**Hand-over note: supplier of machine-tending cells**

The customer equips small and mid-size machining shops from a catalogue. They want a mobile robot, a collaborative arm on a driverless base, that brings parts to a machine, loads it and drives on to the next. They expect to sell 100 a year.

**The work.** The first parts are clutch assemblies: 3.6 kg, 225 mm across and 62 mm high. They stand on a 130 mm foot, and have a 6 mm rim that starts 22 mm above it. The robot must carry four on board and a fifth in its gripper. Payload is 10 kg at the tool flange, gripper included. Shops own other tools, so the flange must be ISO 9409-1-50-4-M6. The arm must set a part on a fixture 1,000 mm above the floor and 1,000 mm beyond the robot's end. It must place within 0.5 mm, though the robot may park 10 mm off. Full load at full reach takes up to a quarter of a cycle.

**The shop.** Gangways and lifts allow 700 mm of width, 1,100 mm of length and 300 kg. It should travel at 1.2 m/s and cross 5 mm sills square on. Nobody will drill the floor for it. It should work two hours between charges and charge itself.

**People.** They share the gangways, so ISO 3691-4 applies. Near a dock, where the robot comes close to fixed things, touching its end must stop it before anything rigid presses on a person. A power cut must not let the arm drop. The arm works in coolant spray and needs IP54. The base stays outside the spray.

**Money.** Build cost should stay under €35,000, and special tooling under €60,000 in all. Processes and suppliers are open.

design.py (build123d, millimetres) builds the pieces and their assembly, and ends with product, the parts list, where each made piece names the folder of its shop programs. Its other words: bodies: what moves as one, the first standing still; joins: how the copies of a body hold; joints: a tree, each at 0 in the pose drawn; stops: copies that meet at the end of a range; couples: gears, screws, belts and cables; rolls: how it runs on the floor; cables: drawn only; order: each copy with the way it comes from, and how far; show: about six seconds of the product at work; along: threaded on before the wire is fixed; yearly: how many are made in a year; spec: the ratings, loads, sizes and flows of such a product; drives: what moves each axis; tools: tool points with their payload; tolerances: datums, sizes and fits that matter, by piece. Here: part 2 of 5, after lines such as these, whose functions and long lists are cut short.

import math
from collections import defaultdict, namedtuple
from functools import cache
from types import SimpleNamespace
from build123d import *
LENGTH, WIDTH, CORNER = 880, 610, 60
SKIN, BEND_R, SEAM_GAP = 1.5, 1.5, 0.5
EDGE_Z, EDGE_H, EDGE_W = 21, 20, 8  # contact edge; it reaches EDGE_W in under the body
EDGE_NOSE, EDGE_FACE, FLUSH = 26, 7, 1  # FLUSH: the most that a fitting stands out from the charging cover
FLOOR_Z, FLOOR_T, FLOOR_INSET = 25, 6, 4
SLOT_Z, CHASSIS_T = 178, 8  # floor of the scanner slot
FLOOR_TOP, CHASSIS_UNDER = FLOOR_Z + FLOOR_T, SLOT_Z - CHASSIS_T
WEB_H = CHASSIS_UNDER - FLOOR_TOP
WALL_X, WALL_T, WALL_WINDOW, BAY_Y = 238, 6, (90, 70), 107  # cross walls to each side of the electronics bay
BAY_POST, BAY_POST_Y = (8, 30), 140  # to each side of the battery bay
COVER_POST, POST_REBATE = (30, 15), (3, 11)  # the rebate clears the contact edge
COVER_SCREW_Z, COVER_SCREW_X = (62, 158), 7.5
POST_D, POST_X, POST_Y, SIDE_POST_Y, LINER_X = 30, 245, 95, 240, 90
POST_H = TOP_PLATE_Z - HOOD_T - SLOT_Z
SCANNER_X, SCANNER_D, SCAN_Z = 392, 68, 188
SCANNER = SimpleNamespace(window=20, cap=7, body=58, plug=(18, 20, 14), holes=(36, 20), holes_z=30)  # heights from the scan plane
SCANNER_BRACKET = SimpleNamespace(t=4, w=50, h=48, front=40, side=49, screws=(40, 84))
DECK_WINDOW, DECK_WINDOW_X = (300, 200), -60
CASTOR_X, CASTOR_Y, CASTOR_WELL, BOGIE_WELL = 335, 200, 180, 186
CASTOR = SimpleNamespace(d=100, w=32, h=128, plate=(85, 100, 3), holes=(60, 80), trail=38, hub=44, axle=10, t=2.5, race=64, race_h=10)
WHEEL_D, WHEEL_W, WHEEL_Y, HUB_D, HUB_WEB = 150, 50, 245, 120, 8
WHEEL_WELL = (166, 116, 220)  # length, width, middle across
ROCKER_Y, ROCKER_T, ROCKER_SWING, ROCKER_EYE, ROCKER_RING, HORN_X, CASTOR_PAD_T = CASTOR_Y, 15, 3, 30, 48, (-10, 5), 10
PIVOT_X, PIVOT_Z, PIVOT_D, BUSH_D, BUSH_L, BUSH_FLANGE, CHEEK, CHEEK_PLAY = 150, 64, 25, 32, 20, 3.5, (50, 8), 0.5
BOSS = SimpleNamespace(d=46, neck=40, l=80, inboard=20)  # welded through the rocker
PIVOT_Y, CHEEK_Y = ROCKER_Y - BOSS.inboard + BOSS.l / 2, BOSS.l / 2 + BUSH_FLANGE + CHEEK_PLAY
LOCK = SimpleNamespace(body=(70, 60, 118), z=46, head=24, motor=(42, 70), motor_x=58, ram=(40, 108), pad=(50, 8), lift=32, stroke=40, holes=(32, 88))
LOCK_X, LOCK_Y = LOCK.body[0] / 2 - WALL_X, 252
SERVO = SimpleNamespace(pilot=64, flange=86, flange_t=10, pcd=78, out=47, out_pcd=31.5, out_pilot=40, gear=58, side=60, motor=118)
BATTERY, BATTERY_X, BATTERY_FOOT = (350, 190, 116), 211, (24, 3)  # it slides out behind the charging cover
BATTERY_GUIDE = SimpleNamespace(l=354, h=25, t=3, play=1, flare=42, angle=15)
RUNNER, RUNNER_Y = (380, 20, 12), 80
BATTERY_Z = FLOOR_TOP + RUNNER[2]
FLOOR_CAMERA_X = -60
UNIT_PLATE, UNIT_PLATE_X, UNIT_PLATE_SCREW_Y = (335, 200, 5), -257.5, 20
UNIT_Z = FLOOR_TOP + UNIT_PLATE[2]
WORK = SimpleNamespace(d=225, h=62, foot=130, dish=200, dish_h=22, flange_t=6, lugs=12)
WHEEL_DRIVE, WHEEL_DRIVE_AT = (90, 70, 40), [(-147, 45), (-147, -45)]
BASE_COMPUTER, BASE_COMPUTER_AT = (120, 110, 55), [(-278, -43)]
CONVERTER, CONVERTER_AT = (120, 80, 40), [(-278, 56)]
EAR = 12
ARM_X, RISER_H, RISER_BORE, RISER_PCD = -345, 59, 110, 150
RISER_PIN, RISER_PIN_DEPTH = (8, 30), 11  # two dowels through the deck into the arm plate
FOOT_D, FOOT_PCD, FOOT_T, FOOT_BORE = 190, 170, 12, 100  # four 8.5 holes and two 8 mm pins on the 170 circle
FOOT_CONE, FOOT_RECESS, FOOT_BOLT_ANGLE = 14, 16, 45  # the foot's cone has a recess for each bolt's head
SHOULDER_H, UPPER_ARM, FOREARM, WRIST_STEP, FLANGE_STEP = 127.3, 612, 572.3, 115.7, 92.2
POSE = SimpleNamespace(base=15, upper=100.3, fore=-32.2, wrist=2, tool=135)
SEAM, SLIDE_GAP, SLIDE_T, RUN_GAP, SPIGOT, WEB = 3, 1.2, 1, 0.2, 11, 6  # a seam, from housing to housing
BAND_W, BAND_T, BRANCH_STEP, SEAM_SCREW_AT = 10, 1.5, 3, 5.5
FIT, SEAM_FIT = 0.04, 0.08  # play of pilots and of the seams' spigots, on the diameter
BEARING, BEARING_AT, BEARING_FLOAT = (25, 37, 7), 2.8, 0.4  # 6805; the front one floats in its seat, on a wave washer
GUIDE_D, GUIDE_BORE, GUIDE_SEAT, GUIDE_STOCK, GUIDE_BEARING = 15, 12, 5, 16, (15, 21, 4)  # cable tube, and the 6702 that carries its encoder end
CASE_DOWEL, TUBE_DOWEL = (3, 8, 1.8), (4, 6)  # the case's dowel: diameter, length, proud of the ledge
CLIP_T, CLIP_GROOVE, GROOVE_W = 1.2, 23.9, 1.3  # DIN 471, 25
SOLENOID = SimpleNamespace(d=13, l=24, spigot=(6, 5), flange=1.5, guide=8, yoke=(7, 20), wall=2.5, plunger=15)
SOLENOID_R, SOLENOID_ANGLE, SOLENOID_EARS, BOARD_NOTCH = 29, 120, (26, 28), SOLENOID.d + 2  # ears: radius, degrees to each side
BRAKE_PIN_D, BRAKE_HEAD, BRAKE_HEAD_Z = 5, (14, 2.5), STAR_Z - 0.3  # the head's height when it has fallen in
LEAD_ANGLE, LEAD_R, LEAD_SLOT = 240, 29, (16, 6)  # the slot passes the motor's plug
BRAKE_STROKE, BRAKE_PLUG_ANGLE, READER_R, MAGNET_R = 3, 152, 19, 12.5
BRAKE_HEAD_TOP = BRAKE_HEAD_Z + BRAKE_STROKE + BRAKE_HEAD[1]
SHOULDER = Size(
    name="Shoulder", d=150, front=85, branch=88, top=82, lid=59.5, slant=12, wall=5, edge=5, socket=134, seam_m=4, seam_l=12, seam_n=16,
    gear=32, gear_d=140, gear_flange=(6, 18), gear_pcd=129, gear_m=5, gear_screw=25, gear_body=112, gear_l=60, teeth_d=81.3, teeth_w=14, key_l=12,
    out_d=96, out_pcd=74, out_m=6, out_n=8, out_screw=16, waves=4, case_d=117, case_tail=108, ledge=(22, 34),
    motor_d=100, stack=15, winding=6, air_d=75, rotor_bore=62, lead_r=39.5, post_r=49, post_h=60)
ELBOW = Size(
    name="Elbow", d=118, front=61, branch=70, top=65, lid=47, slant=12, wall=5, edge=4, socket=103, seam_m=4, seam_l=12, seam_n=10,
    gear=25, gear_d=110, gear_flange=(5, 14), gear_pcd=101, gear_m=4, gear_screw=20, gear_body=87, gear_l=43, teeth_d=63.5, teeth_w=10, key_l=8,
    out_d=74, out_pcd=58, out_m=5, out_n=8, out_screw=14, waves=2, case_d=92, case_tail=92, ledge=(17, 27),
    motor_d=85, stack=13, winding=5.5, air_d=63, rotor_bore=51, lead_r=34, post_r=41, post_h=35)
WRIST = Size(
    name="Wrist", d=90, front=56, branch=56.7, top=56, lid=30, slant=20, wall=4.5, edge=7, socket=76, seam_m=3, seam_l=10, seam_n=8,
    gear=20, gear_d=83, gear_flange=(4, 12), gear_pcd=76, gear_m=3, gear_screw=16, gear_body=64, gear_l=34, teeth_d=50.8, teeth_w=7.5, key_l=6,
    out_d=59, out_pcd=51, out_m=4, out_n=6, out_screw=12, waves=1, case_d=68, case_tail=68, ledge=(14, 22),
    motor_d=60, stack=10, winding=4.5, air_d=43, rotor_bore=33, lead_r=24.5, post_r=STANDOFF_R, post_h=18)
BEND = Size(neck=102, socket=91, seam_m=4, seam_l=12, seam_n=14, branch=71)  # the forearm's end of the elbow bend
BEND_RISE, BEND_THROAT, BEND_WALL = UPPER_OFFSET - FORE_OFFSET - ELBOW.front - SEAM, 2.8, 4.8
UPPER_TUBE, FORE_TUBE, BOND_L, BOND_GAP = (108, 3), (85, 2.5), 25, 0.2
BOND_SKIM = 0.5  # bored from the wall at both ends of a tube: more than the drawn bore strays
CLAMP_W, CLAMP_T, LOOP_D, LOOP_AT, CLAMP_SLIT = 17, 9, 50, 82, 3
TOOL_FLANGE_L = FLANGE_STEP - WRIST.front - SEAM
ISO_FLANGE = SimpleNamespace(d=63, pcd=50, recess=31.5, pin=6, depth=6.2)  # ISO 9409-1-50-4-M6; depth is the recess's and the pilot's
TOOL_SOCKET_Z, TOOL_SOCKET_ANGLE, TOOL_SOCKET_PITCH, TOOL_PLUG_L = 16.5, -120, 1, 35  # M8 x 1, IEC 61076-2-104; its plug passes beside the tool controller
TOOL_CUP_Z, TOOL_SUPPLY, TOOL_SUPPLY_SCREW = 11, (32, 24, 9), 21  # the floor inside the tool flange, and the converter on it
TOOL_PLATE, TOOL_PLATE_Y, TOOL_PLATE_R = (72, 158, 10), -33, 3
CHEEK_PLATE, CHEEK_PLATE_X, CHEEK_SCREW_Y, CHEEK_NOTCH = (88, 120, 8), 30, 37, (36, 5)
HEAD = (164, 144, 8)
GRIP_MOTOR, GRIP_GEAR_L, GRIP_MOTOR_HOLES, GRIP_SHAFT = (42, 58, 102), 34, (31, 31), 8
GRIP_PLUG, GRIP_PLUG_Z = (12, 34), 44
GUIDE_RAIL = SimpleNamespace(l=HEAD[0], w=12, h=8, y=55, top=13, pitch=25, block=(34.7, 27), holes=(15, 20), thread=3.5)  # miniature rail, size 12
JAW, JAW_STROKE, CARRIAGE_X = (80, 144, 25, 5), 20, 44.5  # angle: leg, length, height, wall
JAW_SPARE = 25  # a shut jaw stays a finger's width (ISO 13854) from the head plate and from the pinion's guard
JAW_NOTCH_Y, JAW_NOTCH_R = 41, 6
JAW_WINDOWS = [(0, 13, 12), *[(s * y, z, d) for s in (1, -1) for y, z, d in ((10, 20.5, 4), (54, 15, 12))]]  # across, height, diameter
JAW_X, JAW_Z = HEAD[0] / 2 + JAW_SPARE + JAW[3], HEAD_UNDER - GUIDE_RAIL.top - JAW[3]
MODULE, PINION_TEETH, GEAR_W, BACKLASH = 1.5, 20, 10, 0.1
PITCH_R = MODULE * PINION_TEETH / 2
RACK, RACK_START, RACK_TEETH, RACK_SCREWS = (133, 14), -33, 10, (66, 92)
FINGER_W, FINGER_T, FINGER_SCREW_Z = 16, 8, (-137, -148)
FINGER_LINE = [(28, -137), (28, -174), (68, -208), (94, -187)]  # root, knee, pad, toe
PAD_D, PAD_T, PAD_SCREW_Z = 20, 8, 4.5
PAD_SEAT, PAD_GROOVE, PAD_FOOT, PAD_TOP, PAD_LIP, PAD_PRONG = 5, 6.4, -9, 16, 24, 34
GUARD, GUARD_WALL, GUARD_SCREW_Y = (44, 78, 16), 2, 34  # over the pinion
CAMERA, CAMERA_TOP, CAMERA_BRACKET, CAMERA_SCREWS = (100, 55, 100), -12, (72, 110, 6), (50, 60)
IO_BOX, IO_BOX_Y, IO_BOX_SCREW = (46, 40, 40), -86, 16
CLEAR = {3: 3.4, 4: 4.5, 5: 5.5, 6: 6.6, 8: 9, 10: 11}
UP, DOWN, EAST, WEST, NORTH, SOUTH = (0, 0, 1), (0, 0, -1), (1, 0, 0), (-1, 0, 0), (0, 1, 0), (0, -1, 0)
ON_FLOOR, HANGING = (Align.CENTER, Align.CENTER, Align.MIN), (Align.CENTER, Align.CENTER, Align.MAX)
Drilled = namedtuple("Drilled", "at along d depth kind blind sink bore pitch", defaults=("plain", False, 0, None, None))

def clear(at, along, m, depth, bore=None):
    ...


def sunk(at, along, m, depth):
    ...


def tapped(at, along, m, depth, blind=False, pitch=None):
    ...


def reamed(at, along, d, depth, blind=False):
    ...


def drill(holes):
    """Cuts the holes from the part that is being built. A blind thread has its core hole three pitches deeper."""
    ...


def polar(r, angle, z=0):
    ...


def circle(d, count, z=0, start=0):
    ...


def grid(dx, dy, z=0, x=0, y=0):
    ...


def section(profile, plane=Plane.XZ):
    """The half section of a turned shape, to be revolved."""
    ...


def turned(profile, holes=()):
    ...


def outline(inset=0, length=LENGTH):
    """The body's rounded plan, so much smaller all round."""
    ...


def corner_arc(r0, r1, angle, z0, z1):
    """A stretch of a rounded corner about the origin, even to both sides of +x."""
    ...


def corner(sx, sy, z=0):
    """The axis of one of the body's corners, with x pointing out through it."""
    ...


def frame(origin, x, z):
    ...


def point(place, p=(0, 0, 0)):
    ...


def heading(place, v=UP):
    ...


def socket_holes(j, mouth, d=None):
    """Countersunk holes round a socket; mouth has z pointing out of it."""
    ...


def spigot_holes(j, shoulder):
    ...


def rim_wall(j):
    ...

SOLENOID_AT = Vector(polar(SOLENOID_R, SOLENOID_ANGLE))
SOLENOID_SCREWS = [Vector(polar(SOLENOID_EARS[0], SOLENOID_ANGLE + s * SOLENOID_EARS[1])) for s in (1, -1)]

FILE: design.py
@cache
def make_solenoid():
    """x points away from the joint's axis. A yoke guides the pin below and above its head; the spigot takes the star's push, and two screws hold the flange down."""
    s, coil = SOLENOID, BRAKE_HEAD_TOP + 0.5
    ears = [(p - SOLENOID_AT).rotate(Axis.Z, -SOLENOID_ANGLE) for p in SOLENOID_SCREWS]
    spigot = (s.spigot[0] - FIT) / 2
    with BuildPart() as solenoid:
        with Locations((1.5, 0, 0)):
            Box(*s.yoke, coil + s.wall, align=ON_FLOOR)
            with Locations((0, 0, s.wall)):
                Box(s.yoke[0], s.yoke[1] - 2 * s.wall, coil - s.wall, align=ON_FLOOR, mode=Mode.SUBTRACT)
        with BuildSketch():
            for p in ears:
                with Locations(p / 2):
                    SlotCenterToCenter(p.length, 7, math.degrees(math.atan2(p.Y, p.X)))
        extrude(amount=s.flange)
        revolve(section([(0, -s.spigot[1]), (spigot, -s.spigot[1], 0.5), (spigot, 0), (s.guide / 2, 0), (s.guide / 2, BRAKE_HEAD_Z), (0, BRAKE_HEAD_Z)]), Axis.Z)
        revolve(section([(0, coil), (s.d / 2, coil), (s.d / 2, coil + s.l, 0.8), (0, coil + s.l)]), Axis.Z)
        drill([Drilled((0, 0, 0), UP, BRAKE_PIN_D + 0.06, BRAKE_HEAD_TOP + s.plunger), *[clear(tuple(p), UP, 3, s.flange) for p in ears]])
    return solenoid.part


@cache
def make_brake_pin():  # drawn up, as with power on; its spring drops the head between the star's arms
    r, head, foot, top = BRAKE_PIN_D / 2, BRAKE_HEAD[0] / 2, BRAKE_STROKE + 0.5, BRAKE_HEAD_TOP + SOLENOID.plunger
    under = BRAKE_HEAD_Z + BRAKE_STROKE
    return turned([(0, foot), (r, foot), (r, under), (head, under, 0.3), (head, BRAKE_HEAD_TOP), (r, BRAKE_HEAD_TOP), (r, top), (0, top)])


@cache
def make_code_disc():
    return turned([(BEARING[0] / 2, 0), (15, 0), (15, 1.5), (22, 1.5), (22, 2.5), (BEARING[0] / 2, 2.5)])


MAGNET_HUB_R = GUIDE_D / 2 + 4
MAGNET_THREADS = [tapped(polar(MAGNET_HUB_R, LEAD_ANGLE, 5.5), polar(-1, LEAD_ANGLE), 3, 4.4)]


@cache
def make_magnet_ring():  # its set screw lets it be set to height, and come off for a new board
    bore = (GUIDE_D + FIT) / 2
    return turned([(bore, 0), (14.5, 0), (14.5, 3), (MAGNET_HUB_R, 3), (MAGNET_HUB_R, 8), (bore, 8)], MAGNET_THREADS)


@cache
def make_block(length, width, height):  # plugs and read heads
    with BuildPart() as block:
        Box(length, width, height, align=ON_FLOOR)
        chamfer(block.edges().filter_by(Axis.Z).group_by(Axis.Y)[-1], min(length, width) / 4)  # the key
    return block.part


# ================================================================ links
def riser_profile():
    return [(RISER_BORE / 2, 0, 1), (FOOT_D / 2, 0, 1), (FOOT_D / 2, RISER_H, 1), (RISER_BORE / 2, RISER_H, 1)]


FOOT_BOLTS, FOOT_PINS, RISER_BOLTS, RISER_BOLT_SEAT = circle(FOOT_PCD, 4, 0, FOOT_BOLT_ANGLE), circle(FOOT_PCD, 2, 0, 70), circle(RISER_PCD, 4, 0, 20), 46
RISER_PINS = circle(RISER_PCD, 2, 0, 155)
RISER_HOLES = [*[reamed(p, UP, RISER_PIN[0], RISER_PIN_DEPTH + 1, True) for p in RISER_PINS], *[tapped((x, y, RISER_H), DOWN, 8, 20, True) for x, y, _ in FOOT_BOLTS], *[reamed((x, y, RISER_H), DOWN, 8, 13, True) for x, y, _ in FOOT_PINS],
               *[clear((x, y, RISER_H), DOWN, 10, RISER_H, (17.5, RISER_H - RISER_BOLT_SEAT)) for x, y, _ in RISER_BOLTS]]


def make_riser():
    return turned(riser_profile(), RISER_HOLES)


FOOT_H = SHOULDER_H - SHOULDER.front - SEAM


def socket_profile(j, top):
    """From the outside of a turned socket, over its rebate and mouth, down to its floor."""
    return [(j.neck / 2, top - BAND_W), (j.neck / 2 - BAND_T, top - BAND_W), (j.neck / 2 - BAND_T, top), (j.socket / 2, top, 0.5), (j.socket / 2, top - SPIGOT - 1)]


def foot_profile():
    return [(FOOT_BORE / 2, 0, 1), (FOOT_D / 2, 0, 0.5), (FOOT_D / 2, FOOT_T + 1), (SHOULDER.neck / 2, FOOT_T + FOOT_CONE), *socket_profile(SHOULDER, FOOT_H),
            (SHOULDER.socket / 2 - 2, FOOT_H - SPIGOT - 1), (SHOULDER.socket / 2 - 2, 8), (FOOT_BORE / 2, 8, 1)]


FOOT_HOLES = [*[Drilled((x, y, FOOT_T), DOWN, 8.5, FOOT_T) for x, y, _ in FOOT_BOLTS], *[reamed(p, UP, 8.05, 9, True) for p in FOOT_PINS], *socket_holes(SHOULDER, Pos(0, 0, FOOT_H))]


def make_foot():
    with BuildPart() as foot:
        revolve(section(foot_profile()), Axis.Z)
        with BuildSketch(Plane.XY.offset(FOOT_T)):
            with PolarLocations((FOOT_PCD + FOOT_D) / 4, len(FOOT_BOLTS), FOOT_BOLT_ANGLE):
                SlotCenterToCenter((FOOT_D - FOOT_PCD) / 2, FOOT_RECESS)
        extrude(amount=FOOT_CONE, mode=Mode.SUBTRACT)
        drill(FOOT_HOLES)
    return foot.part


def fitting_profile(j, tube, collar_d, collar_l):
    """A tube's end fitting: the spigot points down from z = 0, the sleeve up into the tube."""
    spigot, rim, sleeve = (j.socket - SEAM_FIT) / 2, j.socket / 2 - rim_wall(j), tube[0] / 2 - tube[1] + BOND_SKIM - BOND_GAP / 2
    bore = sleeve - 3.5
    inside = [(bore, collar_l + BOND_L, 0.5), *([(bore, 0), (rim, 0)] if bore < rim else [(bore, collar_l + 4), (rim, collar_l)])]
    return [(rim, -SPIGOT, 0.5), (spigot, -SPIGOT, 0.8), (spigot, 0), (collar_d / 2, 0), (collar_d / 2, collar_l, min(collar_l / 4, 3)), (sleeve, collar_l), (sleeve, collar_l + BOND_L, 0.8), *inside]


def tube_dowel(tube, z, angle):
    """A cross dowel at each end sets the fittings' screw holes in line before the glue cures. They are on the side toward the arm's foot."""
    return reamed(polar(tube[0] / 2, angle, z), polar(-1, angle), TUBE_DOWEL[0], TUBE_DOWEL[1] + 1)


def fitting_holes(j, tube, collar_d, collar_l):
    return [*spigot_holes(j, 0), tube_dowel(tube, collar_l + BOND_L / 2, 0 if j is WRIST else 180)]  # the first wrist faces the other way


def make_fitting(*sizes):
    return turned(fitting_profile(*sizes), fitting_holes(*sizes))


def arm_tube_holes(tube, length):
    return [tube_dowel(tube, z, 180) for z in (BOND_L / 2, length - BOND_L / 2)]


def arm_tube_profile(tube, length):
    """Drawn tube, bored at both ends for the fittings' sleeves."""
    r, bore, depth = tube[0] / 2, tube[0] / 2 - tube[1], BOND_L + 1
    seat = bore + BOND_SKIM
    return [(seat, 0, 0.5), (r, 0), (r, length), (seat, length, 0.5), (seat, length - depth), (bore, length - depth - 1), (bore, depth + 1), (seat, depth)]


def make_arm_tube(tube, length):
    return turned(arm_tube_profile(tube, length), arm_tube_holes(tube, length))


BEND_MOUTHS = (Pos(0, 0, BEND_RISE), frame((BEND.branch, 0, 0), UP, EAST))


BEND_THROAT_AT = Vector(ELBOW.neck / 2 + BEND_THROAT, 0, BEND.neck / 2 + BEND_THROAT)


def bend_loft(wall=0):
    """The elbow bend, from J3's output (+z) round to the forearm (+x): circles that fan about its throat. With wall, the room inside."""
    big, small, rims = ELBOW.neck / 2, BEND.neck / 2, []
    for k in range(9):
        turn = math.radians(90 * k / 8)
        r = big + (small - big) * (1 - math.cos(2 * turn)) / 2
        out = Vector(-math.cos(turn), 0, -math.sin(turn))
        rims.append(Wire.make_circle(r - wall, Plane(BEND_THROAT_AT + out * (r + BEND_THROAT), x_dir=NORTH, z_dir=(math.sin(turn), 0, -math.cos(turn)))))
    return Solid.make_loft(rims)


BEND_COLLARS = [(ELBOW, BEND_MOUTHS[0], ELBOW.neck - 2 * BAND_T, BEND_RISE - BEND_THROAT_AT.Z), (BEND, BEND_MOUTHS[1], BEND.neck + 1, BEND.branch - BEND_THROAT_AT.X)]
BEND_HOLES = [h for j, mouth, d, _ in BEND_COLLARS for h in socket_holes(j, mouth, d)]


@cache
def make_elbow_bend():
    with BuildPart() as bend:
        add(bend_loft())
        add(bend_loft(BEND_WALL), mode=Mode.SUBTRACT)
        for j, mouth, d, length in BEND_COLLARS:
            revolve(section([(j.socket / 2, -length), (d / 2, -length), (d / 2, 0), (j.socket / 2, 0, 0.5)], Plane(mouth * Location(Plane.XZ))), Axis(point(mouth), heading(mouth)))
        drill(BEND_HOLES)
    return bend.part


def clamp_screw_at(tube):
    return -tube[0] / 2 - CLAMP_T / 2 - 1


@cache
def make_cable_clamp(tube):
    """A slit collar with a guide loop for an outer tool cable."""
    r = tube[0] / 2
    with BuildPart() as clamp:
        with BuildSketch():
            Circle(r + CLAMP_T)
            Rectangle(LOOP_AT, LOOP_D / 2, align=(Align.MIN, Align.CENTER))
            with Locations((LOOP_AT, 0)):
                Circle(LOOP_D / 2)
                Circle(LOOP_D / 2 - 6, mode=Mode.SUBTRACT)
            with Locations((clamp_screw_at(tube), 0)):
                RectangleRounded(CLAMP_T + 3, 28, 2)
            Circle(r, mode=Mode.SUBTRACT)
            Rectangle(2 * r, CLAMP_SLIT, align=(Align.MAX, Align.CENTER), mode=Mode.SUBTRACT)
        extrude(amount=CLAMP_W / 2, both=True)
        x = clamp_screw_at(tube)
        drill([Drilled((x, r, 0), SOUTH, CLEAR[4], r, bore=(7.6, r - 9)), Drilled((x, 0, 0), SOUTH, 3.1, r)])
    return clamp.part


@cache
def make_tapping_screw():  # 3.9 x 19, for plastics
    return turned([(0, -19), (1.95, -19, 1.2), (1.95, 0), (3.7, 0), (3.7, 2.8, 1), (0, 2.8)])


def tool_flange_profile():
    r, depth, top = ISO_FLANGE.d / 2, ISO_FLANGE.depth, TOOL_FLANGE_L
    return [(0, depth), (ISO_FLANGE.recess / 2, depth), (ISO_FLANGE.recess / 2, 0, 0.5), (r, 0, 0.5), (r, depth), (WRIST.neck / 2, 10), *socket_profile(WRIST, top), (34, top - SPIGOT - 1), (34, TOOL_CUP_Z), (0, TOOL_CUP_Z)]


TOOL_BOLTS, TOOL_PIN = circle(ISO_FLANGE.pcd, 4, 0, 45), (0, ISO_FLANGE.pcd / 2, 0)
TOOL_SOCKET_AT = polar(WRIST.neck / 2, TOOL_SOCKET_ANGLE, TOOL_SOCKET_Z)
SUPPLY_SCREWS = [(s * TOOL_SUPPLY_SCREW, 0, TOOL_CUP_Z) for s in (1, -1)]
TOOL_FLANGE_HOLES = [*[tapped(p, UP, 6, TOOL_CUP_Z) for p in TOOL_BOLTS], reamed(TOOL_PIN, UP, ISO_FLANGE.pin, 7, True), *socket_holes(WRIST, Pos(0, 0, TOOL_FLANGE_L) * Rot(0, 0, -POSE.tool)),
                     tapped(TOOL_SOCKET_AT, polar(-1, TOOL_SOCKET_ANGLE), 8, 10, pitch=TOOL_SOCKET_PITCH), *[tapped(p, DOWN, 3, 6.5, True) for p in SUPPLY_SCREWS]]


def make_tool_flange():
    return turned(tool_flange_profile(), TOOL_FLANGE_HOLES)


def make_tool_socket():  # eight-pin M8 socket with its plug
    return turned([(0, -9), (4, -9), (4, 0), (5, 0), (5, 2.5), (4, 2.5), (4, 4), (5, 4, 0.5), (5, 14, 0.5), (4.5, 14), (4.5, TOOL_PLUG_L - 8), (2.5, TOOL_PLUG_L), (0, TOOL_PLUG_L)])


def make_tool_supply():
    with BuildPart() as supply:
        Box(*TOOL_SUPPLY, align=ON_FLOOR)
        with BuildSketch():
            SlotCenterToCenter(2 * TOOL_SUPPLY_SCREW, 8)
        extrude(amount=2)
        drill([clear((x, y, 0), UP, 3, 2) for x, y, _ in SUPPLY_SCREWS])
    return supply.part


# ================================================================ tool
CHEEK_SCREWS = grid(2 * CHEEK_PLATE_X, 2 * CHEEK_SCREW_Y)
BRACKET_Y = TOOL_PLATE_Y - TOOL_PLATE[1] / 2
BRACKET_SCREWS = [(x, BRACKET_Y, -TOOL_PLATE[2] / 2) for x in (-24, 24)]
IO_SCREWS = [(x, IO_BOX_Y, -TOOL_PLATE[2]) for x in (-IO_BOX_SCREW, IO_BOX_SCREW)]
TOOL_SPIGOT = (ISO_FLANGE.recess - FIT, 4)
TOOL_PLATE_HOLES = [*[clear(p, DOWN, 6, TOOL_PLATE[2]) for p in TOOL_BOLTS], reamed(TOOL_PIN, DOWN, ISO_FLANGE.pin + 0.05, 7, True), *[clear(p, DOWN, 4, TOOL_PLATE[2]) for p in CHEEK_SCREWS],
                    *[clear((x, y, 0), DOWN, 3, TOOL_PLATE[2]) for x, y, _ in IO_SCREWS], Drilled((0, IO_BOX_Y, 0), DOWN, 16, TOOL_PLATE[2]), *[tapped(p, NORTH, 4, 12, True) for p in BRACKET_SCREWS]]


def make_tool_plate():
    with BuildPart() as plate:
        with BuildSketch():
            with Locations((0, TOOL_PLATE_Y)):
                RectangleRounded(*TOOL_PLATE[:2], TOOL_PLATE_R)
        extrude(amount=-TOOL_PLATE[2])
        revolve(section([(0, 0), (TOOL_SPIGOT[0] / 2, 0), (TOOL_SPIGOT[0] / 2, TOOL_SPIGOT[1], 0.4), (0, TOOL_SPIGOT[1])]), Axis.Z)
        drill(TOOL_PLATE_HOLES)
    return plate.part


TOOL_CHEEK_HOLES = [tapped((x, s * CHEEK_PLATE[1] / 2, CHEEK_PLATE[2] / 2), (0, -s, 0), 4, 12, True) for x in (-CHEEK_SCREW_Y, CHEEK_SCREW_Y) for s in (1, -1)]


@cache
def make_tool_cheek():
    with BuildPart() as cheek:
        with BuildSketch():
            Rectangle(*CHEEK_PLATE[:2])
            with Locations((0, -CHEEK_NOTCH[1] / 2)):
                RectangleRounded(CHEEK_PLATE[0] - 26, CHEEK_PLATE[1] - 18 - CHEEK_NOTCH[1], 5, mode=Mode.SUBTRACT)
            with Locations((0, CHEEK_PLATE[1] / 2)):
                RectangleRounded(CHEEK_NOTCH[0], 2 * CHEEK_NOTCH[1], 3, mode=Mode.SUBTRACT)
        extrude(amount=CHEEK_PLATE[2])
        drill(TOOL_CHEEK_HOLES)
    return cheek.part


RAIL_SCREW_X = [GUIDE_RAIL.pitch * (k - 2.5) for k in range(6)]
GUARD_SCREWS = [(0, s * GUARD_SCREW_Y, 0) for s in (1, -1)]
HEAD_HOLES = [*[sunk(p, UP, 4, HEAD[2]) for p in CHEEK_SCREWS + grid(*GRIP_MOTOR_HOLES)], *[tapped((x, s * GUIDE_RAIL.y, 0), UP, 3, HEAD[2]) for x in RAIL_SCREW_X for s in (1, -1)],
              *[tapped(p, UP, 3, HEAD[2]) for p in GUARD_SCREWS], reamed((0, 0, 0), UP, 22, HEAD[2])]


def make_head_plate():
    with BuildPart() as plate:
        with BuildSketch():
            RectangleRounded(*HEAD[:2], 6)
        extrude(amount=HEAD[2])
        drill(HEAD_HOLES)
    return plate.part


def make_grip_motor():
    with BuildPart() as motor:
        Box(*GRIP_MOTOR, align=ON_FLOOR)
        chamfer(motor.edges().filter_by(Axis.Z), 2)
        with BuildSketch(Plane.XY.offset(GRIP_GEAR_L)):
            Rectangle(*GRIP_MOTOR[:2])
            RectangleRounded(GRIP_MOTOR[0] - 2, GRIP_MOTOR[1] - 2, 3, mode=Mode.SUBTRACT)
        extrude(amount=1, mode=Mode.SUBTRACT)  # the seam between gear and motor
        with Locations(*[Plane((x, y, GRIP_GEAR_L / 2), z_dir=(x, 0, 0)) for x, y, _ in grid(GRIP_MOTOR[0], 32)]):
            Cylinder(3.5, 2, align=ON_FLOOR)  # heads of the gear case's screws
        Cylinder(10.98, 2, align=HANGING)
        with Locations((0, 0, GRIP_MOTOR[2])):
            Box(30, 30, 5, align=ON_FLOOR)  # encoder
        with Locations(Plane((0, -GRIP_MOTOR[1] / 2, GRIP_PLUG_Z), z_dir=SOUTH)):
            Cylinder(GRIP_PLUG[0] / 2, GRIP_PLUG[1], align=ON_FLOOR)  # plug
        drill([*[tapped(p, UP, 4, 9) for p in grid(*GRIP_MOTOR_HOLES)], Drilled((0, 0, -2), UP, GRIP_SHAFT + 0.02, 22)])
    return motor.part


KEY_W, KEY_TO = 3, 5.4


def make_grip_shaft():
    with BuildPart() as shaft:
        with Locations((0, 0, 20)):
            Cylinder((GRIP_SHAFT - FIT) / 2, 20 + HEAD[2] + GUIDE_RAIL.top, align=HANGING)
        with Locations((0, 0, -HEAD[2] - GUIDE_RAIL.top + 1)):
            Box(KEY_TO - 0.1, KEY_W, GEAR_W - 2, align=(Align.MIN, Align.CENTER, Align.MIN))
    return shaft.part


def make_pinion():
    base, root, tip = PITCH_R * math.cos(math.radians(20)), PITCH_R - 1.25 * MODULE, PITCH_R + MODULE
    involute = lambda r: math.degrees(math.sqrt((r / base) ** 2 - 1) - math.acos(base / r))
    half = lambda r: 90 / PINION_TEETH - math.degrees(BACKLASH / 2 / PITCH_R) + involute(PITCH_R) - involute(max(r, base))
    radii = [base + (tip - base) * k / 4 for k in range(5)]
    with BuildPart() as pinion:
        with BuildSketch():
            with BuildLine():
                for k in range(PINION_TEETH):
                    a, step = 360 * k / PINION_TEETH, 360 / PINION_TEETH
                    for s in (-1, 1):
                        Line(polar(root, a + s * half(root)), polar(base, a + s * half(base)))
                        Spline(*[polar(r, a + s * half(r)) for r in radii])
                    ThreePointArc(polar(tip, a - half(tip)), polar(tip, a), polar(tip, a + half(tip)))
                    ThreePointArc(polar(root, a + half(root)), polar(root, a + step / 2), polar(root, a + step - half(root)))
            make_face()
            Circle(GRIP_SHAFT / 2, mode=Mode.SUBTRACT)
            Rectangle(KEY_TO, KEY_W, align=(Align.MIN, Align.CENTER), mode=Mode.SUBTRACT)
        extrude(amount=GEAR_W)
    return pinion.part


RACK_SCREW_Y = PITCH_R - MODULE + RACK[1] - 5
RACK_GAPS = [math.pi * MODULE * (k - 6) for k in range(RACK_TEETH)]
RACK_HOLES = [tapped((x, RACK_SCREW_Y, 0), UP, 4, GEAR_W) for x in RACK_SCREWS]


@cache
def make_rack():
    lean, half = math.tan(math.radians(20)), math.pi * MODULE / 4
    with BuildPart() as rack:
        with BuildSketch():
            with Locations((RACK_START, PITCH_R - MODULE)):
                Rectangle(*RACK, align=(Align.MIN, Align.MIN))
            with Locations(*[(x, PITCH_R) for x in RACK_GAPS]):
                Polygon(*[(s * (half - y * lean), y) for s, y in ((-1, -MODULE), (1, -MODULE), (1, 1.25 * MODULE), (-1, 1.25 * MODULE))], align=None, mode=Mode.SUBTRACT)
        extrude(amount=GEAR_W)
        drill(RACK_HOLES)
    return rack.part


GUARD_HOLES = [clear((x, y, -GUARD[2]), UP, 3, GUARD[2], (6.2, GUARD[2] - 10)) for x, y, _ in GUARD_SCREWS]


def make_pinion_guard():
    """A cup that hangs under the head plate, with a way for each rack."""
    depth, near, far = GUARD[2] - GUARD_WALL, PITCH_R - MODULE - 1, PITCH_R - MODULE + RACK[1] + 1
    with BuildPart() as guard:
        with BuildSketch():
            RectangleRounded(*GUARD[:2], 4)
        extrude(amount=-GUARD[2])
        with BuildSketch():
            Rectangle(GUARD[0] - 2 * GUARD_WALL, 2 * far)
            with GridLocations(0, near + far, 1, 2):
                Rectangle(GUARD[0], far - near)
        extrude(amount=-depth, mode=Mode.SUBTRACT)
        drill(GUARD_HOLES)
    return guard.part


@cache
def make_guide_rail():
    g = GUIDE_RAIL
    with BuildPart() as rail:
        Box(g.l, g.w, g.h, align=ON_FLOOR)
        with Locations((0, g.w / 2, 5.5), (0, -g.w / 2, 5.5)):
            Box(g.l, 2, 2, mode=Mode.SUBTRACT)  # ball tracks
        drill([clear((x, 0, g.h), DOWN, 3, g.h, (6, 4.5)) for x in RAIL_SCREW_X])
    return rail.part


CARRIAGE_THREADS = [tapped(p, DOWN, 3, GUIDE_RAIL.thread) for p in grid(*GUIDE_RAIL.holes, GUIDE_RAIL.top)]


@cache
def make_carriage():
    g = GUIDE_RAIL
    with BuildPart() as carriage:
        with Locations((0, 0, 3)):
            Box(*g.block, g.top - 3, align=ON_FLOOR)
        Box(g.block[0], g.w + 0.1, g.h + 0.05, align=ON_FLOOR, mode=Mode.SUBTRACT)
        with Locations((0, g.w / 2, 5.5), (0, -g.w / 2, 5.5)):
            Box(g.block[0], 1.9, 1.9)  # the rows of balls
        drill(CARRIAGE_THREADS)
    return carriage.part


JAW_NOTCH_X = GUARD[0] / 2 + JAW_SPARE
JAW_SCREWS = [p for s in (1, -1) for p in grid(*GUIDE_RAIL.holes, JAW_Z, CARRIAGE_X, s * GUIDE_RAIL.y)]
JAW_RACK_SCREWS = [(x, RACK_SCREW_Y, JAW_Z) for x in RACK_SCREWS]
JAW_FINGER_SCREWS = [(JAW_X, s * FINGER_LINE[0][0], z) for s in (1, -1) for z in FINGER_SCREW_Z]
JAW_HOLES = [*[clear(p, UP, 3, JAW[3]) for p in JAW_SCREWS], *[clear(p, UP, 4, JAW[3]) for p in JAW_RACK_SCREWS], *[tapped(p, WEST, 4, JAW[3]) for p in JAW_FINGER_SCREWS],
             *[Drilled((JAW_X, y, JAW_Z + z), WEST, d, JAW[3]) for y, z, d in JAW_WINDOWS]]


@cache
def make_jaw():
    with BuildPart() as jaw:
        with Locations((JAW_X, 0, JAW_Z)):
            Box(JAW[0], JAW[1], JAW[3], align=(Align.MAX, Align.CENTER, Align.MIN))
            Box(JAW[3], JAW[1], JAW[2], align=(Align.MAX, Align.CENTER, Align.MIN))
        with BuildSketch(Plane.XY.offset(JAW_Z)):
            RectangleRounded(2 * JAW_NOTCH_X, 2 * JAW_NOTCH_Y, JAW_NOTCH_R)
        extrude(amount=JAW[3], mode=Mode.SUBTRACT)
        drill(JAW_HOLES)
    return jaw.part


# Countersunk screws keep a finger from shifting; both faces are sunk, as left and right are one piece
FINGER_HOLES = [*[sunk((FINGER_LINE[0][0], z, face), way, 4, FINGER_T / 2 + 0.5) for z in FINGER_SCREW_Z for face, way in ((FINGER_T, DOWN), (0, UP))],
                *[clear((FINGER_LINE[2][0], FINGER_LINE[2][1] + s * PAD_SCREW_Z, FINGER_T), DOWN, 4, FINGER_T) for s in (1, -1)]]

@cache
def make_finger():
    with BuildPart() as finger:
        with BuildSketch():
            for a, b in zip(FINGER_LINE, FINGER_LINE[1:]):
                with Locations((Vector(a) + Vector(b)) / 2):
                    SlotCenterToCenter(math.dist(a, b), FINGER_W, math.degrees(math.atan2(b[1] - a[1], b[0] - a[0])))
            with Locations(FINGER_LINE[2]):
                Circle(PAD_D / 2)
        extrude(amount=FINGER_T)
        drill(FINGER_HOLES)
    return finger.part


PAD_SHOULDER = round(JAW_X - math.sqrt((WORK.d / 2) ** 2 - (FINGER_LINE[2][0] - PAD_T / 2) ** 2), 1)  # the groove's floor meets the workpiece's rim
PAD_HOLES = [tapped((0, s * PAD_SCREW_Z, PAD_T / 2), EAST, 4, 10, True) for s in (1, -1)]


@cache
def make_finger_pad():
    """Its prong lifts the rim and its lip holds it down; both have a lead-in."""
    roof = PAD_SEAT + PAD_GROOVE
    with BuildPart() as pad:
        with BuildSketch():
            Polygon((0, PAD_FOOT), (PAD_SHOULDER - 4, PAD_FOOT), (PAD_PRONG, PAD_SEAT - 5), (PAD_PRONG, PAD_SEAT - 1.5), (PAD_PRONG - 4, PAD_SEAT), (PAD_SHOULDER, PAD_SEAT), (PAD_SHOULDER, roof),
                    (PAD_LIP - 1.5, roof), (PAD_LIP, roof + 1), (PAD_LIP, PAD_TOP), (0, PAD_TOP), align=None)
        extrude(amount=PAD_T)
        drill(PAD_HOLES)
    return pad.part


CAMERA_Z = CAMERA_TOP - CAMERA[2] / 2


def make_camera_bracket():
    with BuildPart() as bracket:
        with BuildSketch():
            with Locations((0, 4)):
                RectangleRounded(*CAMERA_BRACKET[:2], 4, align=(Align.CENTER, Align.MAX))
            with Locations(*[(x, z) for x, _, z in BRACKET_SCREWS], *grid(*CAMERA_SCREWS, 0, 0, CAMERA_Z)):
                Circle(CLEAR[4] / 2, mode=Mode.SUBTRACT)
            with Locations((0, CAMERA_Z - 10)):
                RectangleRounded(26, 56, 6, mode=Mode.SUBTRACT)
        extrude(amount=CAMERA_BRACKET[2])
    return bracket.part


CAMERA_THREADS = [tapped((x, CAMERA[1] / 2, z), SOUTH, 4, 10) for x, z, _ in grid(*CAMERA_SCREWS)]


def make_camera():
    with BuildPart() as camera:
        Box(*CAMERA)
        chamfer(camera.edges().filter_by(Axis.X).group_by(Axis.Y)[0], 7)
        with Locations((0, 0, -CAMERA[2] / 2)):
            with Locations((-28, 2), (28, 2)):
                Cylinder(15, 6, mode=Mode.SUBTRACT)  # lenses
            Box(14, 30, 4, mode=Mode.SUBTRACT)  # light
        with Locations((0, -CAMERA[1] / 2, 18)):
            Box(30, 2, 36, mode=Mode.SUBTRACT)
        with Locations((28, -CAMERA[1] / 2, -33)):
            Box(18, 2, 14, mode=Mode.SUBTRACT)  # status lamps
        drill(CAMERA_THREADS)
    return camera.part


IO_THREADS = [tapped((x, 0, 0), UP, 3, 8) for x, _, _ in IO_SCREWS]


def make_io_box():
    with BuildPart() as box:
        Box(IO_BOX[0], IO_BOX[1], IO_BOX[2] - 4, align=ON_FLOOR)
        with Locations((0, 0, IO_BOX[2])):
            Box(IO_BOX[0] + 2, IO_BOX[1] + 2, 4, align=HANGING)  # lid
        fillet(box.edges().filter_by(Axis.Z), 3)
        with Locations((10, -IO_BOX[1] / 2, IO_BOX[2] - 10)):
            Box(14, 2, 6, mode=Mode.SUBTRACT)  # status lamps
        drill(IO_THREADS)
    return box.part


@cache
def make_workpiece():
    """A clutch assembly: dished flywheel, flange, castellated cover and diaphragm spring."""
    w = WORK
    top = w.dish_h + w.flange_t
    with BuildPart() as work:
        revolve(section([(18, 0), (w.foot / 2, 0), (w.dish / 2, w.dish_h), (w.d / 2, w.dish_h), (w.d / 2, top), (102, top), (100, w.h - 16), (78, w.h - 8), (72, w.h - 8), (70, w.h - 16),
                         (26, w.h - 10), (26, w.h - 13), (90, w.h - 22), (90, w.dish_h), (w.foot / 2, 8), (18, 8)]), Axis.Z)
        with Locations((0, 0, top)):
            with PolarLocations(97, w.lugs):
                Box(20, 24, w.h - top - 4, align=ON_FLOOR)
            with PolarLocations(106.5, w.lugs, 180 / w.lugs):
                Cylinder(4, 8, align=ON_FLOOR)  # bolts
        with Locations((0, 0, w.h)):
            with PolarLocations(80, w.lugs, 180 / w.lugs):
                Cylinder(6, 12, align=HANGING)  # rivets
            with PolarLocations(42, w.lugs):
                Box(40, 4, 21, align=HANGING, mode=Mode.SUBTRACT)  # between the spring's fingers
    return work.part


# ================================================================ base
CASTORS = [(sx * CASTOR_X, sy * CASTOR_Y) for sx in (1, -1) for sy in (1, -1)]
POSTS = grid(2 * POST_X, 2 * POST_Y) + [(0, s * SIDE_POST_Y, 0) for s in (1, -1)]
COVER_SEAM_X = WALL_X + WALL_T / 2
COVER_INSIDE = WIDTH / 2 - SKIN
FLOOR_CAMERA_THREADS = [tapped(p, UP, 4, 8) for p in grid(38, 38)]
FLOOR_CAMERA_HOLES = [clear((FLOOR_CAMERA_X + h.at[0], h.at[1], 0), UP, 4, FLOOR_T) for h in FLOOR_CAMERA_THREADS]
UNIT_PLATE_SCREWS = [(-SCANNER_X, s * UNIT_PLATE_SCREW_Y, UNIT_Z) for s in (1, -1)]
CHASSIS_FLOOR_HOLES = FLOOR_CAMERA_HOLES + [tapped((x, y, FLOOR_T), DOWN, 6, FLOOR_T) for x, y, _ in UNIT_PLATE_SCREWS]


def make_chassis_floor():
    plan = outline(FLOOR_INSET)
    with BuildPart() as floor:
        with BuildSketch():
            add(plan)
            for places, d in ((CASTORS[:2], BOGIE_WELL), (CASTORS[2:], CASTOR_WELL)):
                with Locations(*places):
                    Circle(d / 2, mode=Mode.SUBTRACT)
            with Locations((0, WHEEL_WELL[2]), (0, -WHEEL_WELL[2])):
                RectangleRounded(*WHEEL_WELL[:2], 10, mode=Mode.SUBTRACT)
            with Locations((LOCK_X, LOCK_Y), (LOCK_X, -LOCK_Y)):
                Circle(LOCK.pad[0] / 2 + 3, mode=Mode.SUBTRACT)
            with Locations((FLOOR_CAMERA_X, 0)):
                Circle(18, mode=Mode.SUBTRACT)
        extrude(amount=FLOOR_T)
        drill(CHASSIS_FLOOR_HOLES)
    return floor.part


def ear_screws(size, places, z):
    """Where the screws stand that hold bought boxes by their ears."""
    return [p for x, y in places for p in grid(size[0] + EAR, size[1] - 16, z, x, y)]


BASE_BOX_SCREWS = [p for size, places in ((WHEEL_DRIVE, WHEEL_DRIVE_AT), (BASE_COMPUTER, BASE_COMPUTER_AT), (CONVERTER, CONVERTER_AT)) for p in ear_screws(size, places, UNIT_Z + 2)]
WALL_Z, BATTERY_BACK = FLOOR_TOP + WEB_H / 2, BATTERY_X - BATTERY[0] / 2
BATTERY_SCREWS = [(BATTERY_X + (BATTERY[0] + BATTERY_FOOT[0]) / 2, s * RUNNER_Y, BATTERY_Z + BATTERY_FOOT[1]) for s in (1, -1)]
SCANNER_SCREWS = [p for s in (1, -1) for p in grid(*SCANNER_BRACKET.screws, SLOT_Z, s * SCANNER_X)]
CASTOR_SCREWS = [grid(*CASTOR.holes, CASTOR.h - CASTOR.plate[2], x, y) for x, y in CASTORS]
CHASSIS_DECK_HOLES = [*[tapped((x, y, CHASSIS_T), DOWN, 8, CHASSIS_T) for x, y, _ in CASTOR_SCREWS[2] + CASTOR_SCREWS[3]], *[clear((x, y, CHASSIS_T), DOWN, 4, CHASSIS_T) for x, y, _ in SCANNER_SCREWS]]


def scanner_plan(r, back):
    """Round in front, and square as far as this behind its axis."""
    with BuildSketch() as plan:
        Circle(r)
        Rectangle(back, 2 * r, align=(Align.MAX, Align.CENTER))
        fillet([plan.vertices().sort_by_distance((-back, s * r, 0))[0] for s in (1, -1)], 5)
    return plan.sketch


def make_chassis_deck():
    plan, window = outline(SKIN + 0.5), scanner_plan(SCANNER_D / 2 + 1, SCANNER_D / 2 + SCANNER.plug[0] + 2)
    with BuildPart() as deck:
        with BuildSketch():
            add(plan)
            with Locations((DECK_WINDOW_X, 0)):
                RectangleRounded(*DECK_WINDOW, 40, mode=Mode.SUBTRACT)
            with PolarLocations(SCANNER_X, 2):
                add(window, mode=Mode.SUBTRACT)
        extrude(amount=CHASSIS_T)
        drill(CHASSIS_DECK_HOLES)
    return deck.part


UNIT_PLATE_HOLES = [*[tapped((x, y, UNIT_PLATE[2]), DOWN, 4, UNIT_PLATE[2]) for x, y, _ in BASE_BOX_SCREWS], *[clear((x, y, UNIT_PLATE[2]), DOWN, 6, UNIT_PLATE[2]) for x, y, _ in UNIT_PLATE_SCREWS]]


def make_electronics_plate():
    with BuildPart() as plate:
        with BuildSketch():
            with Locations((UNIT_PLATE_X, 0)):
                RectangleRounded(*UNIT_PLATE[:2], 6)
            with Locations((UNIT_PLATE_X - UNIT_PLATE[0] / 2 + 58, 0)):
                SlotOverall(90, 22, 90, mode=Mode.SUBTRACT)  # to pull it by
        extrude(amount=UNIT_PLATE[2])
        drill(UNIT_PLATE_HOLES)
    return plate.part


WALL_W = COVER_INSIDE - COVER_POST[1] - BAY_Y
WALL_HOLES = [clear(p, DOWN, 6, WALL_T) for p in grid(*LOCK.holes, WALL_T, LOCK_Y - BAY_Y)]


@cache
def make_cross_wall():
    """From the electronics bay outward along x."""
    with BuildPart() as wall:
        with BuildSketch():
            with Locations((WALL_W / 2, 0)):
                Rectangle(WALL_W, WEB_H)
                RectangleRounded(*WALL_WINDOW, 15, mode=Mode.SUBTRACT)
        extrude(amount=WALL_T)
        drill(WALL_HOLES)
    return wall.part


@cache
def make_bay_post():
    with BuildPart() as post:
        Box(*BAY_POST, WEB_H, align=ON_FLOOR)
    return post.part


RUNNER_HOLES = [tapped((BATTERY_SCREWS[0][0] - BATTERY_BACK, 0, RUNNER[2]), DOWN, 6, RUNNER[2])]


@cache
def make_battery_runner():
    with BuildPart() as runner:
        Box(*RUNNER, align=(Align.MIN, Align.CENTER, Align.MIN))
        drill(RUNNER_HOLES)
    return runner.part


@cache
def make_battery_guide():
    """A strip whose end is bent outward, toward +y, to lead the battery in."""
    g = BATTERY_GUIDE
    knee, bend = Vector(g.l, 0), Vector(polar(g.flare, g.angle))
    inner, across = knee + Vector(-g.t * math.tan(math.radians(g.angle / 2)), g.t), Vector(polar(g.t, g.angle + 90))
    with BuildPart() as guide:
        with BuildSketch() as plan:
            Polygon((0, 0), knee, knee + bend, knee + bend + across, inner, (0, g.t), align=None)
            for at, r in ((knee, 2 * g.t), (inner, g.t)):
                fillet(plan.vertices().sort_by_distance(at)[0], r)
        extrude(amount=g.h / 2, both=True)
    return guide.part


COVER_POST_HOLES = [tapped((s * COVER_SCREW_X, COVER_POST[1] / 2, z - FLOOR_TOP), SOUTH, 4, COVER_POST[1]) for s in (1, -1) for z in COVER_SCREW_Z]


@cache
def make_cover_post():
    with BuildPart() as post:
        Box(*COVER_POST, WEB_H, align=ON_FLOOR)
        with Locations((0, COVER_POST[1] / 2, 0)):
            Box(COVER_POST[0], *POST_REBATE, align=(Align.CENTER, Align.MAX, Align.MIN), mode=Mode.SUBTRACT)
        drill(COVER_POST_HOLES)
    return post.part


CHEEK_HOLES = [tapped((CHEEK[0] / 2, PIVOT_Z - FLOOR_TOP, CHEEK[1] / 2), WEST, 4, (CHEEK[0] - PIVOT_D) / 2 + 0.5), reamed((0, PIVOT_Z - FLOOR_TOP, CHEEK[1]), DOWN, PIVOT_D, CHEEK[1])]


@cache
def make_pivot_cheek():
    with BuildPart() as cheek:
        with BuildSketch():
            Rectangle(CHEEK[0], WEB_H, align=(Align.CENTER, Align.MIN))
        extrude(amount=CHEEK[1])
        drill(CHEEK_HOLES)
    return cheek.part


POST_PROFILE = [(0, 0), (POST_D / 2, 0), (POST_D / 2, POST_H, 1), (0, POST_H)]
POST_HOLES = [tapped((0, 0, POST_H), DOWN, 10, 26, True)]


@cache
def make_post():
    return turned(POST_PROFILE, POST_HOLES)


CASTOR_BLOCK = (*CASTOR.plate[:2], CHASSIS_UNDER - CASTOR.h)
CASTOR_BLOCK_HOLES = [clear(p, UP, 8, CASTOR_BLOCK[2]) for p in grid(*CASTOR.holes)]


@cache
def make_castor_block():
    with BuildPart() as block:
        Box(*CASTOR_BLOCK, align=ON_FLOOR)
        drill(CASTOR_BLOCK_HOLES)
    return block.part


@cache
def make_castor_plate():
    c = CASTOR
    crown = c.plate[2] + c.race_h + c.t
    with BuildPart() as plate:
        Box(*c.plate, align=HANGING)
        fillet(plate.edges().filter_by(Axis.Z), 7)
        with GridLocations(*c.holes, 2, 2):
            Hole(4.5)
        revolve(section([(0, -1), (23, -1), (23, -c.plate[2]), (29.5, -7.8), (6, -7.8), (6, -crown - 0.2), (9, -crown - 0.2), (6, -crown - 3), (0, -crown - 3)]), Axis.Z)  # race and king pin
    return plate.part


@cache
def make_castor_fork():
    c = CASTOR
    top, axle = -c.plate[2] - c.race_h, c.d / 2 - c.h
    with BuildPart() as fork:
        with BuildSketch(Plane.YZ):
            with Locations((0, top - c.h)):
                RectangleRounded(c.hub + 2 * c.t, 2 * c.h, 2.5 * c.t)
                RectangleRounded(c.hub, 2 * c.h - 2 * c.t, 1.5 * c.t, mode=Mode.SUBTRACT)
        extrude(amount=c.d, both=True)
        with BuildSketch(Plane.XZ):
            Polygon((-c.race / 2, top), (-c.trail - 13, axle), (-c.trail - 9, axle - 12), (-c.trail + 9, axle - 12), (c.race / 2, top - c.race_h), (c.race / 2, top), align=None)
        extrude(amount=c.d, both=True, mode=Mode.INTERSECT)
        with Locations((0, 0, top)):
            Cone(c.race / 2, 29.5, 5, align=ON_FLOOR)
            Cylinder(6.05, 3 * c.race_h, mode=Mode.SUBTRACT)
        with Locations(Location((-c.trail, 0, axle), (90, 0, 0))):
            Cylinder(c.axle / 2, c.hub + 2 * c.t + 10)
    return fork.part


@cache
def make_castor_wheel():
    c = CASTOR
    half = [(c.axle / 2 + 0.05, c.hub / 2 - 0.2), (11, c.hub / 2 - 0.2), (11, 7), (36, 7), (36, c.w / 2), (c.d / 2, c.w / 2, 4)]
    return turned(half + [(p[0], -p[1], *p[2:]) for p in half[::-1]])


# The rocker lies in its own XY plane, the wheel's axis at the origin and y up
def stop_height(x):
    """How high the rocker stands at x to meet the deck there at the end of its swing."""
    swing = math.radians(ROCKER_SWING)
    return PIVOT_Z - WHEEL_D / 2 + (CHASSIS_UNDER - PIVOT_Z - abs(x - PIVOT_X) * math.sin(swing)) / math.cos(swing)


SERVO_SCREWS, ROCKER_PIVOT = circle(SERVO.pcd, 4, 0, 45), (PIVOT_X, PIVOT_Z - WHEEL_D / 2)
ROCKER_HOLES = [clear(p, UP, 5, ROCKER_T) for p in SERVO_SCREWS]
ROCKER_BORE = SERVO.pilot + FIT


@cache
def make_rocker():
    """The horn over the wheel and the nose over the castor are its stops."""
    heel, nose = (CASTOR_X + s * CASTOR.plate[0] / 2 for s in (-1, 1))
    sole, horn = CASTOR.h - WHEEL_D / 2, stop_height(HORN_X[0])
    with BuildPart() as rocker:
        with BuildSketch():
            Polygon((0, -30), (PIVOT_X + 20, -30), (275, sole - 5), (heel, sole), (heel, sole + CASTOR_PAD_T), (nose, sole + CASTOR_PAD_T), (nose, stop_height(nose)), (280, 80), (140, 25), (20, 25),
                    (HORN_X[1], horn), (HORN_X[0], horn), (-20, 25), align=None)
            Circle(ROCKER_RING)
            with Locations((0, -SERVO.flange / 2)):
                Rectangle(2 * ROCKER_RING, 10, align=(Align.CENTER, Align.MAX), mode=Mode.SUBTRACT)  # clears the floor plate
            with Locations(ROCKER_PIVOT):
                Circle(ROCKER_EYE)
                Circle(BOSS.neck / 2, mode=Mode.SUBTRACT)
            Circle(ROCKER_BORE / 2, mode=Mode.SUBTRACT)
        extrude(amount=ROCKER_T)
        drill(ROCKER_HOLES)
    return rocker.part


def boss_profile(bore=BUSH_D):
    """From its inboard end; the shoulder lies on the rocker's outer face."""
    neck, shoulder = BOSS.neck / 2 - 0.15, BOSS.inboard + ROCKER_T / 2
    return [(bore / 2, 0), (neck, 0, 0.5), (neck, shoulder), (BOSS.d / 2, shoulder), (BOSS.d / 2, BOSS.l, 0.5), (bore / 2, BOSS.l)]


@cache
def make_pivot_boss():
    return turned(boss_profile())


CASTOR_PAD_HOLES = [tapped(p, UP, 8, CASTOR_PAD_T) for p in grid(*CASTOR.holes)]


@cache
def make_castor_pad():
    with BuildPart() as pad:
        with BuildSketch():
            RectangleRounded(*CASTOR.plate[:2], 4)
        extrude(amount=CASTOR_PAD_T)
        drill(CASTOR_PAD_HOLES)
    return pad.part


@cache
def make_pivot_bush():
    r, end = BUSH_D / 2 + 0.025, BUSH_FLANGE - BUSH_L
    return turned([(PIVOT_D / 2 + 0.01, end), (r, end, 0.5), (r, 0), (19.5, 0), (19.5, BUSH_FLANGE), (PIVOT_D / 2 + 0.01, BUSH_FLANGE)])


PIN_GRIP, PIN_D = CHEEK_Y + CHEEK[1] + 0.3, PIVOT_D - 0.05  # from the middle to each circlip
PIN_END, PIN_SCREW_L = PIN_GRIP + 5, 12  # a set screw in the outer cheek keeps the pin from turning


def pin_profile(d=PIN_D):
    half = [(d / 2, PIN_GRIP), (CLIP_GROOVE / 2, PIN_GRIP), (CLIP_GROOVE / 2, PIN_GRIP + GROOVE_W), (d / 2, PIN_GRIP + GROOVE_W), (d / 2, PIN_END, 1), (0, PIN_END)]
    return [(p[0], -p[1], *p[2:]) for p in half[::-1]] + half


@cache
def make_pivot_pin():
    return turned(pin_profile())


SERVO_FLANGE_THREADS = [tapped(p, DOWN, 5, SERVO.flange_t) for p in SERVO_SCREWS]
SERVO_FACE = WHEEL_Y - WHEEL_W / 2 - 3 - (ROCKER_Y - ROCKER_T / 2)  # the output's face, from the rocker's inner side


@cache
def make_wheel_servo():
    s = SERVO
    with BuildPart() as servo:
        revolve(section([(0, -s.gear), (s.pilot / 2 - 2, -s.gear), (s.pilot / 2 - 2, -s.flange_t), (s.flange / 2, -s.flange_t), (s.flange / 2, 0), (s.pilot / 2, 0), (s.pilot / 2, ROCKER_T + 2, 0.5),
                         (s.out / 2 + 0.03, ROCKER_T + 2), (s.out / 2 + 0.03, 6), (s.out / 2 + 3, 6), (s.out / 2 + 3, -0.1), (0, -0.1)]), Axis.Z)
        with BuildSketch(Plane.XY.offset(-s.gear)):
            RectangleRounded(s.side, s.side, 20)
        extrude(amount=-s.motor)
        with Locations((0, s.side / 2, -s.gear - s.motor + 25)):
            Box(18, 14, 24)  # plug
        drill(SERVO_FLANGE_THREADS)
    return servo.part


HUB_SCREWS = circle(SERVO.out_pcd, 6)
SERVO_THREADS = [tapped((x, y, SERVO_FACE), DOWN, 5, 10) for x, y, _ in HUB_SCREWS]


@cache
def make_wheel_servo_output():
    r = SERVO.out / 2
    return turned([(0, 0), (r + 2.9, 0), (r + 2.9, 5.9), (r, 5.9), (r, SERVO_FACE - 3), (SERVO.out_pilot / 2, SERVO_FACE - 3), (SERVO.out_pilot / 2, SERVO_FACE, 0.4), (0, SERVO_FACE)], SERVO_THREADS)


HUB_PROFILE = [(0, 0), ((SERVO.out_pilot + FIT) / 2, 0), ((SERVO.out_pilot + FIT) / 2, -2.5, 0.4), (HUB_D / 2 + 3, -2.5, 0.5), (HUB_D / 2 + 3, 3), (HUB_D / 2 + 0.05, 3), (HUB_D / 2 + 0.05, 3 + WHEEL_W, 1),
               (HUB_D / 2 - 8, 3 + WHEEL_W, 1), (HUB_D / 2 - 8, HUB_WEB, 3), (0, HUB_WEB)]
HUB_HOLES = [clear(p, UP, 5, HUB_WEB) for p in HUB_SCREWS]


@cache
def make_wheel_hub():
    return turned(HUB_PROFILE, HUB_HOLES)


@cache
def make_tyre():
    return turned([(HUB_D / 2, 0), (WHEEL_D / 2, 0, 4), (WHEEL_D / 2, WHEEL_W, 4), (HUB_D / 2, WHEEL_W)])


LOCK_THREADS = [tapped((-LOCK.body[0] / 2, y, WALL_Z + z), EAST, 6, 12) for y, z, _ in grid(*LOCK.holes)]


@cache
def make_floor_lock():
    """About the ram's axis, with z = 0 on the floor: guide column, gear head and motor."""
    k = LOCK
    with BuildPart() as lock:
        with Locations((0, 0, k.z)):
            Box(*k.body, align=ON_FLOOR)
        with Locations((k.motor_x, 0, k.z + k.body[2] - k.head)):
            Box(2 * k.motor_x - k.body[0], k.body[1], k.head, align=ON_FLOOR)
            Cylinder(k.motor[0] / 2, k.motor[1], align=HANGING)
        drill([Drilled((0, 0, k.lift), UP, k.ram[0] + 0.06, k.ram[1]), *LOCK_THREADS])
    return lock.part


@cache
def make_floor_lock_ram():  # drawn up, as the base travels
    (d, length), (pad, height) = LOCK.ram, LOCK.pad
    return turned([(0, 0), (pad / 2, 0, 1), (pad / 2, height), (d / 2, height), (d / 2, length), (0, length)])


def make_battery():
    with BuildPart() as battery:
        Box(*BATTERY, align=ON_FLOOR)
        fillet(battery.edges().filter_by(Axis.Z), 6)
        with Locations((BATTERY[0] / 2, 0, 0)):
            Box(2 * BATTERY_FOOT[0], BATTERY[1] - 12, BATTERY_FOOT[1], align=ON_FLOOR)  # foot
        with Locations((BATTERY[0] / 2, 45, 100)):
            Box(24, 50, 30)  # power plug
        with Locations((BATTERY[0] / 2, 0, 18)):
            Box(56, 120, 12)  # handle
            with Locations((10, 0, 0)):
                Box(20, 100, 12, mode=Mode.SUBTRACT)
        drill([clear((x - BATTERY_X, y, z - BATTERY_Z), DOWN, 6, BATTERY_FOOT[1]) for x, y, z in BATTERY_SCREWS])
    return battery.part


@cache
def make_box(size):
    """A bought unit in a finned case, with two ears and a row of plugs on top."""
    length, width, height = size
    with BuildPart() as box:
        Box(length, width, height, align=ON_FLOOR)
        Box(length + 2 * EAR, width, 2, align=ON_FLOOR)
        with Locations((0, 0, height)):
            Box(length - 16, 16, 8, align=ON_FLOOR)
            with Locations(*[(0, s * (14 + (width / 2 - 18) * k / 2)) for k in range(3) for s in (1, -1)]):
                Box(length, 3, 6, mode=Mode.SUBTRACT)
        drill([clear(p, DOWN, 4, 2) for p in ear_screws(size, [(0, 0)], 2)])
    return box.part


SCANNER_THREADS = [tapped((-SCANNER_D / 2, y, SCANNER.holes_z + z), EAST, 4, 9) for y, z, _ in grid(*SCANNER.holes)]
SCANNER_TOP = SCANNER.window / 2 + SCANNER.body


@cache
def make_scanner():
    """z = 0 is the scan plane; the flat back lies in the sector that it doesn't see."""
    r, half, plan = SCANNER_D / 2, SCANNER.window / 2, scanner_plan(SCANNER_D / 2, SCANNER_D / 2)
    with BuildPart() as scanner:
        extrude(Pos(0, 0, half) * plan, SCANNER.body)
        revolve(section([(0, -half - SCANNER.cap), (28, -half - SCANNER.cap, 2), (28, -half), (27, -half), (32, half), (0, half)]), Axis.Z)
        with Locations((-r, 0, SCANNER_TOP)):
            Box(*SCANNER.plug, align=(Align.MAX, Align.CENTER, Align.MAX))  # its lead leaves downward
        drill(SCANNER_THREADS)
    return scanner.part


SCANNER_BRACKET_HOLES = [tapped(p, DOWN, 4, SCANNER_BRACKET.t) for p in grid(*SCANNER_BRACKET.screws)]


@cache
def make_scanner_bracket():
    """About the scanner's axis; its foot lies under the deck, at z = 0, and closes the window there."""
    b, back, rise = SCANNER_BRACKET, -SCANNER_D / 2, SCAN_Z - CHASSIS_UNDER
    with BuildPart() as bracket:
        with BuildSketch(Plane.XZ) as side:
            Polygon((0, -b.t), (0, 0), (back, 0), (back, rise + b.h), (back - b.t, rise + b.h), (back - b.t, -b.t), align=None)
            for at, r in (((back, 0, 0), b.t), ((back - b.t, -b.t, 0), 2 * b.t)):
                fillet(side.vertices().sort_by_distance(at)[0], r)
        extrude(amount=b.w / 2, both=True)
        with BuildSketch():
            with Locations((b.front, 0)):
                RectangleRounded(b.front + b.screws[0] / 2 + 7, 2 * b.side, 5, align=(Align.MAX, Align.CENTER))
        extrude(amount=-b.t)
        drill([*SCANNER_BRACKET_HOLES, *[clear(tuple(Vector(h.at) + Vector(0, 0, rise)), WEST, 4, b.t) for h in SCANNER_THREADS]])
    return bracket.part


def make_floor_camera():
    with BuildPart() as camera:
        Box(50, 50, 45, align=ON_FLOOR)
        Cylinder(15, 4, align=HANGING)
        drill(FLOOR_CAMERA_THREADS)
    return camera.part


@cache
def make_contact_edge():  # its hollow and its carrier are drawn solid
    foot, inner, groove = outline(), outline(EDGE_W), outline(FLOOR_INSET)
    with BuildPart() as edge:
        with BuildSketch(Plane.XY.offset(EDGE_H - EDGE_FACE)) as nose:
            RectangleRounded(LENGTH + 2 * EDGE_NOSE, WIDTH + 2 * EDGE_NOSE, CORNER + EDGE_NOSE)
        extrude(amount=EDGE_FACE)
        chamfer(edge.edges().group_by(Axis.Z)[-1], 2)
        loft([foot, nose.sketch], ruled=True)
        extrude(inner, FLOOR_TOP - EDGE_Z, mode=Mode.SUBTRACT)
        extrude(Pos(0, 0, FLOOR_Z - EDGE_Z) * groove, EDGE_H, mode=Mode.SUBTRACT)
        split(bisect_by=Plane.YZ.offset(SEAM_GAP))
    return edge.part


def wall_window(y, z, width, height):
    """An opening in the end face, at +x."""
    return Solid.make_box(10, width, height, Plane((LENGTH / 2 - 5, y - width / 2, z - height / 2)))


def corner_window(sy, angle, z0, z1):
    return corner(1, sy) * corner_arc(CORNER - 5, CORNER + 5, angle, z0, z1)
